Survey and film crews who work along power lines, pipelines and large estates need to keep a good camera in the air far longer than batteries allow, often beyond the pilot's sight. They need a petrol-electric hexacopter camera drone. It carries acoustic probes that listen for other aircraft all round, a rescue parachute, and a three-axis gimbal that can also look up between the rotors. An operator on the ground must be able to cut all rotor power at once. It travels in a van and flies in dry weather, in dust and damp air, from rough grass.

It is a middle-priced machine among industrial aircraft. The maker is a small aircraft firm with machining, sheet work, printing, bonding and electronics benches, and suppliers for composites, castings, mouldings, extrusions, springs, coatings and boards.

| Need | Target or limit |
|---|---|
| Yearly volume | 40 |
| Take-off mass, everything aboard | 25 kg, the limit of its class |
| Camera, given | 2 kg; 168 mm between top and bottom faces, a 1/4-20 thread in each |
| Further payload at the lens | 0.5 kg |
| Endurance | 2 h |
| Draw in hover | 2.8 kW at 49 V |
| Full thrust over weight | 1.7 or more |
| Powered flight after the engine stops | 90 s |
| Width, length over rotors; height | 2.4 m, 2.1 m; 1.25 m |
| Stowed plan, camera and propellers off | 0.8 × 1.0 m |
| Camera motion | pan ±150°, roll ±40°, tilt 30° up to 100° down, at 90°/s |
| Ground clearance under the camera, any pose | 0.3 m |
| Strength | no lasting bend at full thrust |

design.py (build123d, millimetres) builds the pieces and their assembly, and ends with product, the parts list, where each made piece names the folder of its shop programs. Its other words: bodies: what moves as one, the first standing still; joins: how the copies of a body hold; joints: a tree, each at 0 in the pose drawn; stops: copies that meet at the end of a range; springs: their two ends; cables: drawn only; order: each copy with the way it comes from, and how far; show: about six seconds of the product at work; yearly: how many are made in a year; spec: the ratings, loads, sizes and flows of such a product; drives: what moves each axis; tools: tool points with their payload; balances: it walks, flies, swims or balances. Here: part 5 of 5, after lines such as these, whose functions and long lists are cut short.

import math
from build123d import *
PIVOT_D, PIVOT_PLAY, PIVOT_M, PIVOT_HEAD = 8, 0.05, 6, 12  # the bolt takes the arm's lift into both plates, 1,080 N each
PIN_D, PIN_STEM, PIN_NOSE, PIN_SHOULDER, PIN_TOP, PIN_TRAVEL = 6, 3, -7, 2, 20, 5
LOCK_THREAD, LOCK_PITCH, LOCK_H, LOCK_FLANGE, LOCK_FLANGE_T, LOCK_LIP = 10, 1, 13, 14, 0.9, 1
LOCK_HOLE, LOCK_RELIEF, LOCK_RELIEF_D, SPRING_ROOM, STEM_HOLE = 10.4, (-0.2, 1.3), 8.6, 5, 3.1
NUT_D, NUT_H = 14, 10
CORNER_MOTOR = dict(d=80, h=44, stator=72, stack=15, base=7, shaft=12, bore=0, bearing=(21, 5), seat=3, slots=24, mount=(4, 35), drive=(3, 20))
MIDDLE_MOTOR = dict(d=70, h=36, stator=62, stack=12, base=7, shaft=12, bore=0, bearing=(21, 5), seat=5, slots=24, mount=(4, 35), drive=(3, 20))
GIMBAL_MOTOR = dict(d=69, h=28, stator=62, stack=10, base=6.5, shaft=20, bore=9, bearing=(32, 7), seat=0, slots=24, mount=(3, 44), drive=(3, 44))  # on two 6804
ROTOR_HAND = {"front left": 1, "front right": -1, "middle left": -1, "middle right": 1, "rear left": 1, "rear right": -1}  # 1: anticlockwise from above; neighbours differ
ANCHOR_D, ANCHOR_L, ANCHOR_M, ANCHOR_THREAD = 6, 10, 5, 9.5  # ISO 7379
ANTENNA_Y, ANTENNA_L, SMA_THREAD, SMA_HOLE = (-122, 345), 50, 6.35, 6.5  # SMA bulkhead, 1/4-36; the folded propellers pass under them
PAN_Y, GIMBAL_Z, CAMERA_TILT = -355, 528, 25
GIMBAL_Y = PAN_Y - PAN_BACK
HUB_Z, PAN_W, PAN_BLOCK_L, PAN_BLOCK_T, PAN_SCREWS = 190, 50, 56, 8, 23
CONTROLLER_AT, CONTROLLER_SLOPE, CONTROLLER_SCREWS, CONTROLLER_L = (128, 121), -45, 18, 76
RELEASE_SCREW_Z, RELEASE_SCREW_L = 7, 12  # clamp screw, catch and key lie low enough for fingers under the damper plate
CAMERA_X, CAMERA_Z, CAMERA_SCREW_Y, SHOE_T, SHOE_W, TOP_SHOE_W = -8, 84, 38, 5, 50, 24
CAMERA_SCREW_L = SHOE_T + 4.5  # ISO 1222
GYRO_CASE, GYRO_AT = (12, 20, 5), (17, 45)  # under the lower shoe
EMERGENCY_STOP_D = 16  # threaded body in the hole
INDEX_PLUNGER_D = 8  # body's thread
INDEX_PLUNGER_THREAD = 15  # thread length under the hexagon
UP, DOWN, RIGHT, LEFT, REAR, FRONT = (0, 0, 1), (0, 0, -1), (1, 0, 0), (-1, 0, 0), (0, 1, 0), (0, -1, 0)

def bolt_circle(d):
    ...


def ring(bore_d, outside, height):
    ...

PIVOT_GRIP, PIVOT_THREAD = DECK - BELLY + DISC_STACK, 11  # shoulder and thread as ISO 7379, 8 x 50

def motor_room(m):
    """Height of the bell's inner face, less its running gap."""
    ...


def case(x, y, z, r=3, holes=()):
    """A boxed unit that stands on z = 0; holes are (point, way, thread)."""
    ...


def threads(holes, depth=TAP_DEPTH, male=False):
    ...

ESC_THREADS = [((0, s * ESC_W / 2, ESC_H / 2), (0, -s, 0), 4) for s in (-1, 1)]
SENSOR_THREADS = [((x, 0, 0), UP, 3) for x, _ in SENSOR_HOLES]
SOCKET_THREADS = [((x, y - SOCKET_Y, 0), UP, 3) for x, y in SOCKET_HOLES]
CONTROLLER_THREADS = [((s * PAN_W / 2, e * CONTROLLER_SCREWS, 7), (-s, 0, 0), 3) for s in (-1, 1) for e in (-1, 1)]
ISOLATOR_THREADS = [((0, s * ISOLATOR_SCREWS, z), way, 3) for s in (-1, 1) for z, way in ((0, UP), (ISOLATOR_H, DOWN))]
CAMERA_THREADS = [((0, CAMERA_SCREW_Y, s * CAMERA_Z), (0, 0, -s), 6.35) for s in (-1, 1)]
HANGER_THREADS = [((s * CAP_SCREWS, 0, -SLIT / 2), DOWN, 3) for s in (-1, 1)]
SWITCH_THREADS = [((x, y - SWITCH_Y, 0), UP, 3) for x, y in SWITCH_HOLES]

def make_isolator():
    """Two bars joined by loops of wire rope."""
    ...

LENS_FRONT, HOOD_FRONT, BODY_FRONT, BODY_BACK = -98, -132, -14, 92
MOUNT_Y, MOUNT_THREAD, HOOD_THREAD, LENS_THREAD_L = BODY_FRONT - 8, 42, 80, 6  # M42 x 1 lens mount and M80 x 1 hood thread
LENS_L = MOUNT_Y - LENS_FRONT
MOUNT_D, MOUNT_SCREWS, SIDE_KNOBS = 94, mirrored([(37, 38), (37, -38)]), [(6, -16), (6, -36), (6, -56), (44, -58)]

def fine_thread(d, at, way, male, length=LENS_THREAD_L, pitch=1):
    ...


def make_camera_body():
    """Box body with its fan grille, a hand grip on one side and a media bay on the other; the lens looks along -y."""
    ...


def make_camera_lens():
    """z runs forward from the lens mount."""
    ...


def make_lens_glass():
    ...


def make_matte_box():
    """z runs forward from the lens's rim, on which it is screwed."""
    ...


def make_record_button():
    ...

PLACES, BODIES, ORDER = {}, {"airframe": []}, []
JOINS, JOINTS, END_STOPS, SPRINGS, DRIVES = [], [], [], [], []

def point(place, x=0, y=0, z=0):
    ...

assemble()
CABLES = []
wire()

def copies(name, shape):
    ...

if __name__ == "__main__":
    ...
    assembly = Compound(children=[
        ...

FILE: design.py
        *copies("Wire rope isolator", make_isolator()),  # Wire rope isolator
        *copies("Gimbal controller", case(PAN_W, CONTROLLER_L, 14, 1, CONTROLLER_THREADS)),  # Gimbal controller
        *copies("Camera gyro", case(*GYRO_CASE, 1)),  # Camera gyro
        *copies("Video transmitter", case(42, 20, 16, 4)),  # Video transmitter
        *copies("Camera body", make_camera_body()),  # Camera body
        *copies("Camera lens", make_camera_lens()),  # Camera lens
        *copies("Lens glass", make_lens_glass()),  # Lens glass
        *copies("Matte box", make_matte_box()),  # Matte box
        *copies("Record button", make_record_button()),  # Record button
        *copies("Lens mount ring", ring(MOUNT_D - 6, MOUNT_D, 1)),  # Lens mount ring
        *copies("Lens mount screw", ring(2, 5, 1)),  # Lens mount screw
    ])

CARBON, TUBE = "aluminium 7075-T6", "aluminium 6063-T6"
STRONG_TUBE = "aluminium 7075-T6"
ALLOY, STRONG_ALLOY, STAINLESS, NYLON = "aluminium 6061-T6", "aluminium 7075-T6", "stainless steel 303", "PA12"
BLACK, DARK, DECK_GREY, RED, BLACK_STEEL = "black anodised", "#22212b anodised", "#45434a anodised", "#d0201a anodised", "blackened steel"
CORNER_UNIT = "brushless outrunner motor 7215, 100 KV, 50 V 45 A"
MIDDLE_UNIT = "brushless outrunner motor 6212, 130 KV, 50 V 25 A"
GIMBAL_UNIT = "brushless gimbal motor 6210 with hollow shaft, two 6804 bearings and magnetic encoder, 15 V 4 A"
SWITCH = "solid-state main switch 60 V 250 A with stop loop, 5 V outlet ahead of its contacts, pre-charge, current sensor, battery charge limiter, and two inlets with fuse holders"
HALT, CATCH = "emergency stop button 16 mm, 30 mm head, twist release, 2 NC", "index plunger M8x1, pin 4, travel 4, no rest position"
GENERATOR = "two-stroke petrol generator 49 V 3 kW with starter, rectifier, stop button and damped hangers"
SLIP_RING = "capsule slip ring 15.5 x 29, 18 circuits of 2 A, gold contacts"
CAPSULE = "electret microphone capsule 6 x 5, solder pads, -42 dB"
CAMERA, LENS = "cinema camera body, 15 V 40 W", "prime lens with M42 x 1 mount"


def made(folder, material, finish, **more):
    return {"folder": folder, "material": material, "finish": finish, **more}


def unit(name, material, finish, grams, **more):
    return {"bought": name, "material": material, "finish": finish, "grams": grams, **more}


def wing(length, finish):
    return unit(f"wing screw M4 x {length}, DIN 316, aluminium, with nylon locking patch", "aluminium", finish, 1.5, threads=threads([((0, 0, 0), DOWN, 4)], length, True))


def base_threads(m):
    return threads([((x, y, 0), UP, m["mount"][0]) for x, y in bolt_circle(m["mount"][1])], m["base"])


def bell_threads(m):
    return threads([((x, y, m["h"]), DOWN, m["drive"][0]) for x, y in bolt_circle(m["drive"][1])], m["h"] - motor_room(m) - 0.5)


def spin(turns):
    return {f"{name} rotor": 360 * turns for name in ROTOR_HAND}


product = {
    "name": "Hybrid hexacopter camera drone with acoustic probes",
    "yearly": 40,
    "pieces": {
        "Top plate": made("top_plate", CARBON, DECK_GREY),
        "Bottom plate": made("bottom_plate", CARBON, BLACK),
        "End wall": made("end_wall", CARBON, DARK),
        "Tail wall": made("tail_wall", CARBON, DARK),
        "Avionics hatch": made("avionics_hatch", CARBON, BLACK),
        "Frame rib": made("frame_rib", STRONG_ALLOY, BLACK),
        "Spacer": made("spacer", ALLOY, BLACK),
        "Stop post": made("stop_post", STRONG_ALLOY, BLACK),
        "Front arm": made("front_arm", TUBE, DARK),
        "Rear arm": made("rear_arm", TUBE, DARK),
        "Root block": made("root_block", ALLOY, BLACK),
        "Lock block": made("lock_block", ALLOY, BLACK),
        "Stop block": made("stop_block", ALLOY, BLACK),
        "Thrust bush": made("thrust_bush", "phosphor bronze", "bronze"),
        "Lock bush": made("lock_bush", STAINLESS, "stainless steel"),
        "Cable clamp": made("cable_clamp", NYLON, "black plastic"),
        "Lock body": made("lock_body", ALLOY, RED, threads=[{"male": True, "d": LOCK_THREAD, "pitch": LOCK_PITCH, "from": [0, 0, NUT_H], "to": [0, 0, LOCK_RELIEF[1]]}]),
        "Lock nut": made("lock_nut", ALLOY, RED, threads=[{"male": False, "d": LOCK_THREAD, "pitch": LOCK_PITCH, "from": [0, 0, 0], "to": [0, 0, NUT_H]}]),
        "Lock pin": made("lock_pin", STAINLESS, "stainless steel", threads=threads([((0, 0, PIN_TOP), DOWN, 3)], male=True)),
        "Lock knob": made("lock_knob", ALLOY, RED, threads=threads([((0, 0, 0), UP, 3)])),
        "Lock spring": made("lock_spring", "stainless steel 304", "stainless steel"),
        "Middle arm": made("middle_arm", ALLOY, BLACK),
        "Arm doubler": made("arm_doubler", CARBON, BLACK),
        "Centre spigot": made("centre_spigot", STRONG_ALLOY, BLACK),
        "Motor plate": made("motor_plate", CARBON, DARK),
        "Pod lid": made("pod_lid", CARBON, DARK),
        "Corner pod": made("corner_pod", NYLON, "#1d1b24 plastic"),
        "Middle pod": made("middle_pod", NYLON, "black plastic"),
        "Propeller adapter": made("propeller_adapter", ALLOY, BLACK),
        "Propeller plate": made("propeller_plate", CARBON, BLACK),
        "Probe stalk": made("probe_stalk", STRONG_ALLOY, BLACK),
        "Probe housing": made("probe_housing", NYLON, "black plastic"),
        "Microphone cup": made("microphone_cup", ALLOY, BLACK),
        "Windscreen": made("windscreen", "foam", "#1e1e1e foam"),
        "Canister": made("canister", TUBE, "aluminium"),
        "Canister base": made("canister_base", ALLOY, RED),
        "Canister lid": made("canister_lid", NYLON, "#e6e6e6 plastic"),
        "Canopy piston": made("canopy_piston", NYLON, "white plastic"),
        "Receiver ring": made("receiver_ring", NYLON, "black plastic"),
        "Cross tube": made("cross_tube", STRONG_TUBE, DARK),
        "Rail": made("rail", STRONG_TUBE, DARK),
        "Rail tee": made("rail_tee", ALLOY, BLACK),
        "Tube hanger": made("tube_hanger", ALLOY, BLACK),
        "Bracket clamp": made("bracket_clamp", ALLOY, BLACK),
        "Bay frame": made("bay_frame", CARBON, DARK),
        "Leg bracket": made("leg_bracket", ALLOY, BLACK),
        "Leg head": made("leg_head", ALLOY, BLACK),
        "Upper leg": made("upper_leg", STRONG_TUBE, DARK),
        "Lower leg": made("lower_leg", STRONG_TUBE, DARK),
        "Leg guide": made("leg_guide", ALLOY, BLACK),
        "Leg collar": made("leg_collar", ALLOY, BLACK),
        "Foot": made("foot", "rubber EPDM", "black rubber"),
        "Rail cap": made("rail_cap", ALLOY, BLACK),
        "Rail saddle": made("rail_saddle", ALLOY, BLACK),
        "Tank hanger": made("tank_hanger", ALLOY, BLACK),
        "Tank bar": made("tank_bar", CARBON, BLACK),
        "Tank pad": made("tank_pad", "rubber NBR", "black rubber"),
        "Fuel tank": made("fuel_tank", "HDPE", "#e4e2d8 plastic"),
        "Battery tray": made("battery_tray", CARBON, DECK_GREY),
        "Lead grip": made("lead_grip", NYLON, "black plastic"),
        "Battery pad": made("battery_pad", "rubber NBR", "black rubber"),
        "Power board": made("power_board", "FR4", "black"),
        "Acoustic board": made("acoustic_board", "FR4", "black"),
        "Damper plate": made("damper_plate", CARBON, BLACK),
        "Release socket": made("release_socket", ALLOY, BLACK),
        "Release spigot": made("release_spigot", ALLOY, BLACK),
        "Column cover": made("column_cover", NYLON, "black plastic"),
        "Pan block": made("pan_block", ALLOY, BLACK),
        "Pan cheek": made("pan_cheek", CARBON, BLACK),
        "Yoke truss": made("yoke_truss", ALLOY, BLACK),
        "Motor arm": made("motor_arm", ALLOY, BLACK),
        "Idler arm": made("idler_arm", ALLOY, BLACK),
        "Motor cover": made("motor_cover", NYLON, "black plastic"),
        "Idler cover": made("idler_cover", NYLON, "black plastic"),
        "Idler axle": made("idler_axle", STAINLESS, "stainless steel"),
        "Cage post": made("cage_post", TUBE, BLACK),
        "Cage bar": made("cage_bar", TUBE, BLACK),
        "Cage corner": made("cage_corner", ALLOY, BLACK),
        "Tilt clamp": made("tilt_clamp", ALLOY, BLACK),
        "Camera shoe": made("camera_shoe", ALLOY, BLACK),
        "Top shoe": made("top_shoe", ALLOY, BLACK),
        "Frame screw with thread lock": {"bought": "ISO7380 M3x8", "finish": BLACK_STEEL},
        "Short screw with thread lock": {"bought": "ISO7380 M3x6", "finish": BLACK_STEEL},
        "Clamp screw with thread lock": {"bought": "ISO4762 M3x12", "finish": "stainless steel"},
        "Cap screw with thread lock": {"bought": "ISO4762 M3x20", "finish": BLACK_STEEL},
        "Motor screw with thread lock": {"bought": "ISO7380 M4x8", "finish": "stainless steel"},
        "Adapter screw with thread lock": {"bought": "ISO4762 M3x40", "finish": BLACK_STEEL},
        "Propeller screw with thread lock": {"bought": "ISO4762 M3x16", "finish": BLACK_STEEL},
        "Leg bolt": {"bought": "ISO7380 M5x30", "finish": "stainless steel"},
        "Arm screw with locking patch": {"bought": "ISO7380 M5x10", "finish": "stainless steel"},
        "Lock nut M5": {"bought": "ISO7040 M5", "finish": "stainless steel"},
        "Lock nut M6": {"bought": "ISO7040 M6", "finish": "stainless steel"},
        "Washer M6": {"bought": "ISO7089 M6", "finish": "stainless steel"},
        "Pivot disc spring": unit("stainless disc spring DIN 2093 A 16, 900 N as fitted", "stainless steel 301", "stainless steel", 1),
        "Spring pin": unit("slotted spring pin ISO 8752 3 x 40", "spring steel", BLACK_STEEL, 1.4),
        "Spigot dowel": unit("slotted spring pin ISO 8752 3 x 10", "spring steel", BLACK_STEEL, 0.35),
        "Bridle anchor": unit("shoulder screw 6 x 10, M5, ISO 7379, 12.9, with locking patch", "steel", BLACK_STEEL, 6, threads=threads([((0, 0, 0), DOWN, ANCHOR_M)], ANCHOR_THREAD, True)),
        "Clinch nut": {"bought": "CLINCH M3"},
        "Standoff": {"bought": "STANDOFF M3x8"},
        "Probe ring": {"bought": "ORING 5x2"},
        "Probe cushion": {"bought": "ORING 2.5x1.5"},
        "Lid ring": unit("ring of EPDM sponge cord 94 x 3", "foam", "black foam", 0.8),
        "Idler bearing inner ring": {"bought": "BEARING 688"},
        "Idler bearing outer ring": {"bought": "BEARING 688"},
        "Pivot bolt": unit("shoulder screw 8 x 50, M6, low head, stainless", "stainless steel", "stainless steel", 24.5, threads=threads([((0, 0, -PIVOT_GRIP), DOWN, PIVOT_M)], PIVOT_THREAD, True)),
        "Leg catch": wing(8, RED),
        "Leg latch": wing(8, BLACK),
        "Release screw": wing(RELEASE_SCREW_L, BLACK),
        "Release catch body": unit(CATCH, "zinc steel", "zinc steel", 6, threads=[fine_thread(INDEX_PLUNGER_D, (0, 0, -1), DOWN, True, INDEX_PLUNGER_THREAD - 1)]),
        "Release catch plunger": unit(CATCH, "steel pin, blackened, with a PA6 knob", "black", 6),
        "Camera screw": unit("camera screw 1/4-20 x 3/8 inch", "stainless steel", "stainless steel", 5.5, threads=threads([((0, 0, 0), DOWN, 6.35)], CAMERA_SCREW_L, True)),
        "Corner motor base": unit(CORNER_UNIT, "aluminium 7075", BLACK, 60, threads=base_threads(CORNER_MOTOR)),
        "Corner motor stator": unit(CORNER_UNIT, "copper on silicon steel", "copper", 215),
        "Corner motor bearing": unit(CORNER_UNIT, "bearing steel", "steel", 6),
        "Corner motor bell": unit(CORNER_UNIT, "aluminium, steel and magnets", DARK, 143, threads=bell_threads(CORNER_MOTOR)),
        "Middle motor base": unit(MIDDLE_UNIT, "aluminium 7075", BLACK, 40, threads=base_threads(MIDDLE_MOTOR)),
        "Middle motor stator": unit(MIDDLE_UNIT, "copper on silicon steel", "copper", 130),
        "Middle motor bearing": unit(MIDDLE_UNIT, "bearing steel", "steel", 6),
        "Middle motor bell": unit(MIDDLE_UNIT, "aluminium, steel and magnets", BLACK, 88, threads=bell_threads(MIDDLE_MOTOR)),
        "Gimbal motor base": unit(GIMBAL_UNIT, "aluminium 7075", BLACK, 42, threads=base_threads(GIMBAL_MOTOR)),
        "Gimbal motor stator": unit(GIMBAL_UNIT, "copper on silicon steel", "copper", 92),
        "Gimbal motor bearing": unit(GIMBAL_UNIT, "bearing steel", "steel", 18),
        "Gimbal motor bell": unit(GIMBAL_UNIT, "aluminium, steel and magnets", BLACK, 76, threads=bell_threads(GIMBAL_MOTOR)),
        "Gimbal motor encoder": unit(GIMBAL_UNIT, "glass epoxy board", "green", 4),
        "Corner propeller CCW": unit("carbon propeller 28 x 9.2 inch, CCW", "carbon laminate on foam", "#1b1a20 paint", 88),
        "Corner propeller CW": unit("carbon propeller 28 x 9.2 inch, CW", "carbon laminate on foam", "#1b1a20 paint", 88),
        "Middle propeller CCW": unit("carbon propeller 22 x 7.2 inch, CCW", "carbon laminate on foam", "#1b1a20 paint", 46),
        "Middle propeller CW": unit("carbon propeller 22 x 7.2 inch, CW", "carbon laminate on foam", "#1b1a20 paint", 46),

        "Speed controller": unit("brushless speed controller 12S 50 V 60 A", "aluminium", BLACK, 55, threads=threads(ESC_THREADS)),
        "Microphone can": unit(CAPSULE, "aluminium", "aluminium", 0.24),
        "Microphone cloth": unit(CAPSULE, "polyester cloth", "black", 0.001),
        "Microphone board": unit(CAPSULE, "glass epoxy board", "green", 0.1),
        "Microphone terminals": unit(CAPSULE, "tinned copper", "tin", 0.004),
        "Grommet": unit("nylon snap-in grommet for a 14 mm hole, 1.5 mm panel", "PA6", "black plastic", 0.5),
        "Bridle bush": unit("nylon shoulder bush for M3, 4.8 x 2", "PA6", "black plastic", 0.1),
        "Cross tube plug": unit("ribbed end plug for tube 25 x 0.8", "polyethylene", "black plastic", 1.8, flexible=True),
        "Cage post plug": unit("ribbed end plug for tube 15 x 0.8", "polyethylene", "black plastic", 0.7, flexible=True),
        "Arm socket": unit("keyed double socket with floating contacts, 2 power poles 60 V 40 A and 4 signal poles a side", "PA6", "black plastic", 18, threads=threads(SOCKET_THREADS)),
        "Arm plug": unit("keyed plug, 2 power poles 60 V 40 A and 4 signal poles", "PA6", "black plastic", 10),
        "Autopilot": unit("autopilot with damped inertial unit, 5 V 2.5 W", "ABS", "black plastic", 70),
        "Radio": unit("command and telemetry radio, 5 V 3 W", "ABS", "black plastic", 35),
        "Traffic receiver": unit("ADS-B traffic receiver, 5 V 0.5 W", "ABS", "black plastic", 15),
        "Converter 5 V": unit("DC converter module 60 V to 5 V 5 A", "aluminium", RED, 28),
        "Converter 6 V": unit("DC converter module 60 V to 6 V 3 A", "aluminium", RED, 28),
        "Converter 15 V": unit("DC converter module 60 V to 15 V 6 A", "aluminium", RED, 28),
        "Obstacle sensor": unit("obstacle radar module 24 GHz, 5 V 1.5 W", "aluminium with a PBT radome", BLACK, 20, threads=threads(SENSOR_THREADS)),
        "Satellite receiver": unit("satellite receiver with compass, 5 V 0.5 W", "ASA", "white plastic", 40),
        "Radio stop receiver": unit("radio stop receiver with latching contact and built-in antenna, 5 V 0.5 W, with a guarded hand-held transmitter", "ABS", "black plastic", 30),
        "Parachute ejector": unit("parachute gas ejector with trigger unit, its own cell and radio, and a stop contact", "aluminium", BLACK, 90),
        "Canopy": unit("packed rescue canopy for 25 kg with four-leg aramid bridle and 750 N tear-out shock absorber", "fabric", "orange fabric", 380),
        "Fuel cap": unit("expanding fuel tank stopper 25 mm with feed nipple, roll-over vent valve, filler coupling and level probe", "rubber NBR", "black rubber", 32),
        "Fuel filter": unit("air-blocking fuel pick-up with 85 micron filter", "sintered bronze", "brass", 9),
        "Main switch": unit(SWITCH, "aluminium", BLACK, 130, threads=threads(SWITCH_THREADS)),
        "Main fuse": unit("slotted cartridge fuse 125 A 58 V", "PBT", "black plastic", 8),
        "Generator fuse": unit("slotted cartridge fuse 80 A 58 V", "PBT", "black plastic", 8),
        "Battery plug": unit("keyed two-pole power plug, 60 V 150 A, 300 A peak", "PA6", "black plastic", 24),
        "Generator plug": unit("keyed two-pole power plug, 60 V 80 A", "PA6", "black plastic", 12),
        "Emergency stop body": unit(HALT, "PA6", "black plastic", 5, threads=[fine_thread(EMERGENCY_STOP_D, (0, 0, -9.5), UP, True, 9)]),
        "Emergency stop head": unit(HALT, "PA6", "red plastic", 6),
        "Emergency stop nut": unit(HALT, "PA6", "grey plastic", 1.5, threads=[fine_thread(EMERGENCY_STOP_D, (0, 0, -5.9), UP, False, 3.9)]),
        "Emergency stop contacts": unit(HALT, "PA6", "grey plastic", 5),
        "Antenna": unit("stub antenna 860 to 1100 MHz on an SMA bulkhead", "TPE", "black plastic", 8, threads=[fine_thread(SMA_THREAD, (0, 0, 0), UP, True, 8, 0.706)]),
        "Antenna nut": unit("SMA bulkhead lock nut 1/4-36", "brass, nickel plated", "nickel", 0.4, threads=[fine_thread(SMA_THREAD, (0, 0, 0), UP, False, 2, 0.706)]),
        "Gimbal socket": unit("blind-mate block of 8 sprung contacts, 30 V 5 A each", "PBT", "black plastic", 5),
        "Gimbal plug": unit("blind-mate block of 8 contact pads, 30 V 5 A each", "PBT", "black plastic", 4),
        "Slip ring body": unit(SLIP_RING, "PBT", "black plastic", 10),
        "Slip ring shaft": unit(SLIP_RING, "PBT", "black plastic", 5),
        "Tank strap": unit("hook and loop strap 50 mm", "fabric", "black fabric", 18, flexible=True),
        "Battery strap": unit("hook and loop strap 20 mm", "fabric", "black fabric", 6, flexible=True),
        "Buffer battery": unit("lithium polymer battery 6S 22.2 V 2.2 Ah 95C with protection and thermistor", "lithium polymer", "black plastic", 345),
        "Generator frame": unit(GENERATOR, "aluminium", BLACK, 620),
        "Generator hanger": unit(GENERATOR, "aluminium on a damper", BLACK, 30, threads=threads(HANGER_THREADS, 10)),
        "Generator engine": unit(GENERATOR, "aluminium and steel", "dark grey paint", 2550),
        "Generator alternator": unit(GENERATOR, "aluminium, steel and copper", BLACK, 1300),
        "Generator stop button": unit(GENERATOR, "PA6", "red plastic", 10),
        "Wire rope isolator": unit("wire rope isolator 64 x 49", "aluminium and stainless rope", "dark grey paint", 48, threads=threads(ISOLATOR_THREADS)),
        "Gimbal controller": unit("three-axis gimbal controller, 15 V 3 x 4 A", "aluminium", BLACK, 50, threads=threads(CONTROLLER_THREADS)),
        "Camera gyro": unit("inertial sensor module for a gimbal's camera platform, 5 V 0.1 W", "ABS", "black plastic", 3),
        "Video transmitter": unit("video transmitter, 15 V 4 W", "ABS", "black plastic", 25),
        "Camera body": unit(CAMERA, "magnesium", "#232323 paint", 1400, threads=threads(CAMERA_THREADS) + [fine_thread(MOUNT_THREAD, (0, MOUNT_Y, 0), REAR, False, LENS_THREAD_L + 2)]),
        "Camera lens": unit(LENS, "aluminium and glass", BLACK, 430,
                            threads=[fine_thread(MOUNT_THREAD, (0, 0, 0), DOWN, True), fine_thread(HOOD_THREAD, (0, 0, LENS_L), DOWN, True, 2 * LENS_THREAD_L)]),
        "Lens glass": unit(LENS, "glass", "clear", 25),
        "Matte box": unit("screw-on matte box M80 x 1", "ABS", "black plastic", 130, threads=[fine_thread(HOOD_THREAD, (0, 0, 0), DOWN, False, 2 * LENS_THREAD_L)]),
        "Record button": unit(CAMERA, "ABS", "#a02820 plastic", 1),
        "Lens mount ring": unit(CAMERA, "stainless steel", "stainless steel", 6),
        "Lens mount screw": unit(CAMERA, "stainless steel", "stainless steel", 0.1),
    },
    "bodies": BODIES,
    "joins": JOINS,
    "joints": JOINTS,
    "stops": END_STOPS,
    "springs": SPRINGS,
    "drives": DRIVES,
    # The payload is filters or a heavier lens, beside the camera that is drawn
    "tools": [{"on": "Camera body-1", "at": point(Location((CAMERA_X, GIMBAL_Y, GIMBAL_Z), (-CAMERA_TILT, 0, 0)), y=LENS_FRONT), "payload_kg": 0.5}],
    "balances": True,
    "cables": CABLES,
    "order": ORDER,
    "show": [{"move": spin(2), "seconds": 1},
             {"move": {**spin(6), "tilt": CAMERA_TILT + 70}, "seconds": 1.2, "steady": True},
             {"move": {**spin(10), "pan": 90, "roll": 20}, "seconds": 1.2, "steady": True},
             {"move": {**spin(16), "pan": -90, "roll": -25, "tilt": CAMERA_TILT + 20}, "seconds": 1.8, "steady": True},
             {"move": {**spin(20), "pan": 0, "roll": 0, "tilt": 0}, "seconds": 1.2, "steady": True}],
    "spec": {"grams": 22100,
             "volts": 49, "watts": 2800, "use": "outdoor",  # hovering at 25.1 kg, in aluminium and with a full tank, whose 4.2 litres last about two hours
             # Full thrust of a corner rotor and of a middle one; the two plates and their ribs carry it as one box
             "loads": [{"on": "Motor plate-3", "newtons": 95, "way": list(UP)}, {"on": "Motor plate-1", "newtons": 50, "way": list(UP)}]},
}
